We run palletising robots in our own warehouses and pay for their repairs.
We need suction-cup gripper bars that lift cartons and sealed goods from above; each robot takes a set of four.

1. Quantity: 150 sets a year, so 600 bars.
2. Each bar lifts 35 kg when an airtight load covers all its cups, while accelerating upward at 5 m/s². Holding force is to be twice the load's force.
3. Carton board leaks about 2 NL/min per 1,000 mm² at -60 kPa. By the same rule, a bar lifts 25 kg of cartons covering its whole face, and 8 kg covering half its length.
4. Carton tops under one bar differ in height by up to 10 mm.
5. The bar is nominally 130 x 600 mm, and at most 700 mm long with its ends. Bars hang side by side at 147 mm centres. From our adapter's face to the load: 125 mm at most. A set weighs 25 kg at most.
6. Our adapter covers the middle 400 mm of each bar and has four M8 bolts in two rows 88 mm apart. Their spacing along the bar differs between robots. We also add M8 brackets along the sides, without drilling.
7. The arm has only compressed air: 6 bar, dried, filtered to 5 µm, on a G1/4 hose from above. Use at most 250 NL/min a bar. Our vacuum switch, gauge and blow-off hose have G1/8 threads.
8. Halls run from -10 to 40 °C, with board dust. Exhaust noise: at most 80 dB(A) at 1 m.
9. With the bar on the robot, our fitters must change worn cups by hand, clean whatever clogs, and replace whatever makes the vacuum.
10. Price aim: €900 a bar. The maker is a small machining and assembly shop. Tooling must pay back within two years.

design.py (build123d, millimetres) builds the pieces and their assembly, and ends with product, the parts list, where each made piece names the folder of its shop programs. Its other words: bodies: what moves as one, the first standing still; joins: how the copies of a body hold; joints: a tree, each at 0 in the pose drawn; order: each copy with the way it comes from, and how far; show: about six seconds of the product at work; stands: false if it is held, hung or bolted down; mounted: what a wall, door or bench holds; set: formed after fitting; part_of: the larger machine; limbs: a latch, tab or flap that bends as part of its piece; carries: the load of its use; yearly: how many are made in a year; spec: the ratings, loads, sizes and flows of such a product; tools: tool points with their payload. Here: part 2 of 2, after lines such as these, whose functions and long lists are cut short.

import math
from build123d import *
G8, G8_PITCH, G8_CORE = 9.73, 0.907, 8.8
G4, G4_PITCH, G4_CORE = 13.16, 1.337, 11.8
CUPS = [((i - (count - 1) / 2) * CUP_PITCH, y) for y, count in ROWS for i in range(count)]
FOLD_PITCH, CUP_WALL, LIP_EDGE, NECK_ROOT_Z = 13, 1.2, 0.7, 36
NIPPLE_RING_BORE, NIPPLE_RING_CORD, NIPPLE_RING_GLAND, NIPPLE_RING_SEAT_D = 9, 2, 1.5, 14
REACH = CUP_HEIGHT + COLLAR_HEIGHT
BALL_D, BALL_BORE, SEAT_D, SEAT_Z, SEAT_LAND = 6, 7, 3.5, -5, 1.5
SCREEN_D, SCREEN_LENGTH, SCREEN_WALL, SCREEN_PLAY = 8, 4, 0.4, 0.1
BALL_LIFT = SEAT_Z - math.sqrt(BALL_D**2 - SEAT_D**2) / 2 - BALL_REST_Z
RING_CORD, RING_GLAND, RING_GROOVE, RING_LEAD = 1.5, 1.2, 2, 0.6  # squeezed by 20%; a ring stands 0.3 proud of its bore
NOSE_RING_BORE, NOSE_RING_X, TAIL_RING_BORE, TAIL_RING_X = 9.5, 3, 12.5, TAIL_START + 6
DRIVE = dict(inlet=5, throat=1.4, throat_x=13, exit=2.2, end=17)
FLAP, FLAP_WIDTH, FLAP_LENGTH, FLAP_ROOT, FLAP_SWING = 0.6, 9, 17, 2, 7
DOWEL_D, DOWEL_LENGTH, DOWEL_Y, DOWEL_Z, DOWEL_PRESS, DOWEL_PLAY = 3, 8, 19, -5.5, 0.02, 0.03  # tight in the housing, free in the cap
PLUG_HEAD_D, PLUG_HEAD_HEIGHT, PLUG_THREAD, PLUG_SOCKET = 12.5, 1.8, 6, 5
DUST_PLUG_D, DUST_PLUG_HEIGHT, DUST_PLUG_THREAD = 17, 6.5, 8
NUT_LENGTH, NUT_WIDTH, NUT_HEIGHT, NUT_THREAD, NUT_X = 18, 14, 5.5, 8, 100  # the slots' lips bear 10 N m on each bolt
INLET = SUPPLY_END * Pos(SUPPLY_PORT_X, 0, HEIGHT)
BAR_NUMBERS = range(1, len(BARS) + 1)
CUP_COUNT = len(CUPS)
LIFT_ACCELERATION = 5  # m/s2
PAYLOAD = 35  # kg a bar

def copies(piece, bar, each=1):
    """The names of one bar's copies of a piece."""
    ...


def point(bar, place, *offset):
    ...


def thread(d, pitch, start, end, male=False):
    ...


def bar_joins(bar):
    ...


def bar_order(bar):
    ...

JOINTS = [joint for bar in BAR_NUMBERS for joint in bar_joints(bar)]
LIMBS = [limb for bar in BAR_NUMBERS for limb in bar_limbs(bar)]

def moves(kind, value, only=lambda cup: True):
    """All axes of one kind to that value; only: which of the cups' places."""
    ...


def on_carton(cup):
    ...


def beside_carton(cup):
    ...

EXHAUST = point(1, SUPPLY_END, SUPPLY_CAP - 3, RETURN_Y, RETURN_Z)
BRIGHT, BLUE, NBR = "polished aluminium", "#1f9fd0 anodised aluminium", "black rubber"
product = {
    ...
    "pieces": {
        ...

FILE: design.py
        "Dowel": {"bought": f"ISO2338 {DOWEL_D}x{DOWEL_LENGTH}"},
        "Valve ball": {"bought": f"BALL {BALL_D}", "material": "stainless steel 316"},
        "Screen": {"bought": f"filter screen {SCREEN_D} x {SCREEN_LENGTH}, stainless mesh 0.1 on a grid, brass ferrule", "material": "brass C260", "finish": "brass", "grams": 0.4},
        "Nipple O-ring": {"bought": f"ORING {NIPPLE_RING_BORE}x{NIPPLE_RING_CORD}", "material": "rubber NBR"},
        "Nose O-ring": {"bought": f"ORING {NOSE_RING_BORE}x{RING_CORD}", "material": "rubber NBR"},
        "Diffuser O-ring": {"bought": f"ORING {TAIL_RING_BORE}x{RING_CORD}", "material": "rubber NBR"},
        "Pressure O-ring": {"bought": "O-ring 21 x 2 NBR, in an oblong groove", "material": "rubber NBR", "finish": NBR, "grams": 0.3},
        "Duct O-ring": {"bought": "O-ring 48 x 3 NBR, in an oblong groove", "material": "rubber NBR", "finish": NBR, "grams": 1.4},
        "Port plug": {"bought": "blanking plug G1/8, low head with hexagon socket, precoated thread, nickel-plated brass", "material": "brass C360", "finish": "chrome", "grams": 4.3,
                      "threads": [thread(G8, G8_PITCH, (0, 0, 0), (0, 0, -PLUG_THREAD), male=True)]},
        "Dust plug": {"bought": "threaded dust plug G1/4, red polyethylene", "material": "HDPE", "finish": "#e03545 plastic", "grams": 1.6,
                      "threads": [thread(G4, G4_PITCH, (0, 0, 0), (0, 0, -DUST_PLUG_THREAD), male=True)]},
        "Slot nut": {"bought": "slot nut M8, 18 x 14 x 5.5, zinc-plated", "material": "mild steel S235", "finish": "zinc steel", "grams": 8.5,
                     "threads": [thread(NUT_THREAD, 1.25, (0, 0, 0), (0, 0, NUT_HEIGHT))]},
    },
    "bodies": {"bars": [], **{joint["name"]: [joint["copy"]] for joint in JOINTS}},
    "joins": [join for bar in BAR_NUMBERS for join in bar_joins(bar)],
    "joints": [{**{key: value for key, value in joint.items() if key != "copy"}, "on": "bars", "moves": joint["name"]} for joint in JOINTS],
    "limbs": LIMBS,
    "tools": [{"on": copies("Cup", bar, CUP_COUNT)[CUP_COUNT // 2], "at": point(bar, Pos(0, 0, -REACH)), "payload_kg": PAYLOAD} for bar in BAR_NUMBERS],
    # The load hangs on the cups' lips, and reaches the nipples through their necks and the vacuum
    "carries": [{"on": copies("Nipple", bar, CUP_COUNT), "newtons": round(PAYLOAD * (9.81 + LIFT_ACCELERATION))} for bar in BAR_NUMBERS],
    "order": [step for bar in BAR_NUMBERS for step in bar_order(bar)],
    "show": [
        {"move": {**moves("slot nut", 60), **moves("dust plug", 2520)}, "seconds": 1.2},  # made ready for the adapter and the hose
        {"move": moves("bellows", 0.4, on_carton), "seconds": 0.8},  # set down on a carton that leaves the supply end bare
        {"move": {**moves("stage", FLAP_SWING), **moves("valve", round(BALL_LIFT, 2), beside_carton)}, "seconds": 0.6},  # air on: all stages draw, the bare cups' balls shut
        {"move": {**moves("stage 3", 0), **moves("bellows", 0.7, on_carton)}, "seconds": 0.6},  # the vacuum rises
        {"move": {**moves("stage 2", 0), **moves("bellows", 1, on_carton)}, "seconds": 0.8},  # full vacuum: the bellows lift the load
        {"move": {**moves("valve", 0, beside_carton), **moves("bellows", 0, on_carton)}, "seconds": 0.8},  # blow-off
        {"move": {**moves("slot nut", 0), **moves("dust plug", 0)}, "seconds": 1.2},
    ],
    "spec": {
        "grams": 21000,
        "mates": [["Supply cap-1", "G1/4"], ["Supply cap-1", "G1/8"], ["Blind cap-1", "G1/8"], ["Slot nut-1", "M8"]],
        "flows": [
            {"of": "air", "bar": 6, "in": point(1, INLET, 0, 0, -3), "out": EXHAUST, "bore": DRIVE["throat"]},
            {"of": "air", "in": point(1, Pos(*CUPS[0], FOLD_PITCH / 2 - REACH)), "out": EXHAUST},  # suction, from a cup past its resting ball
        ],
    },
}
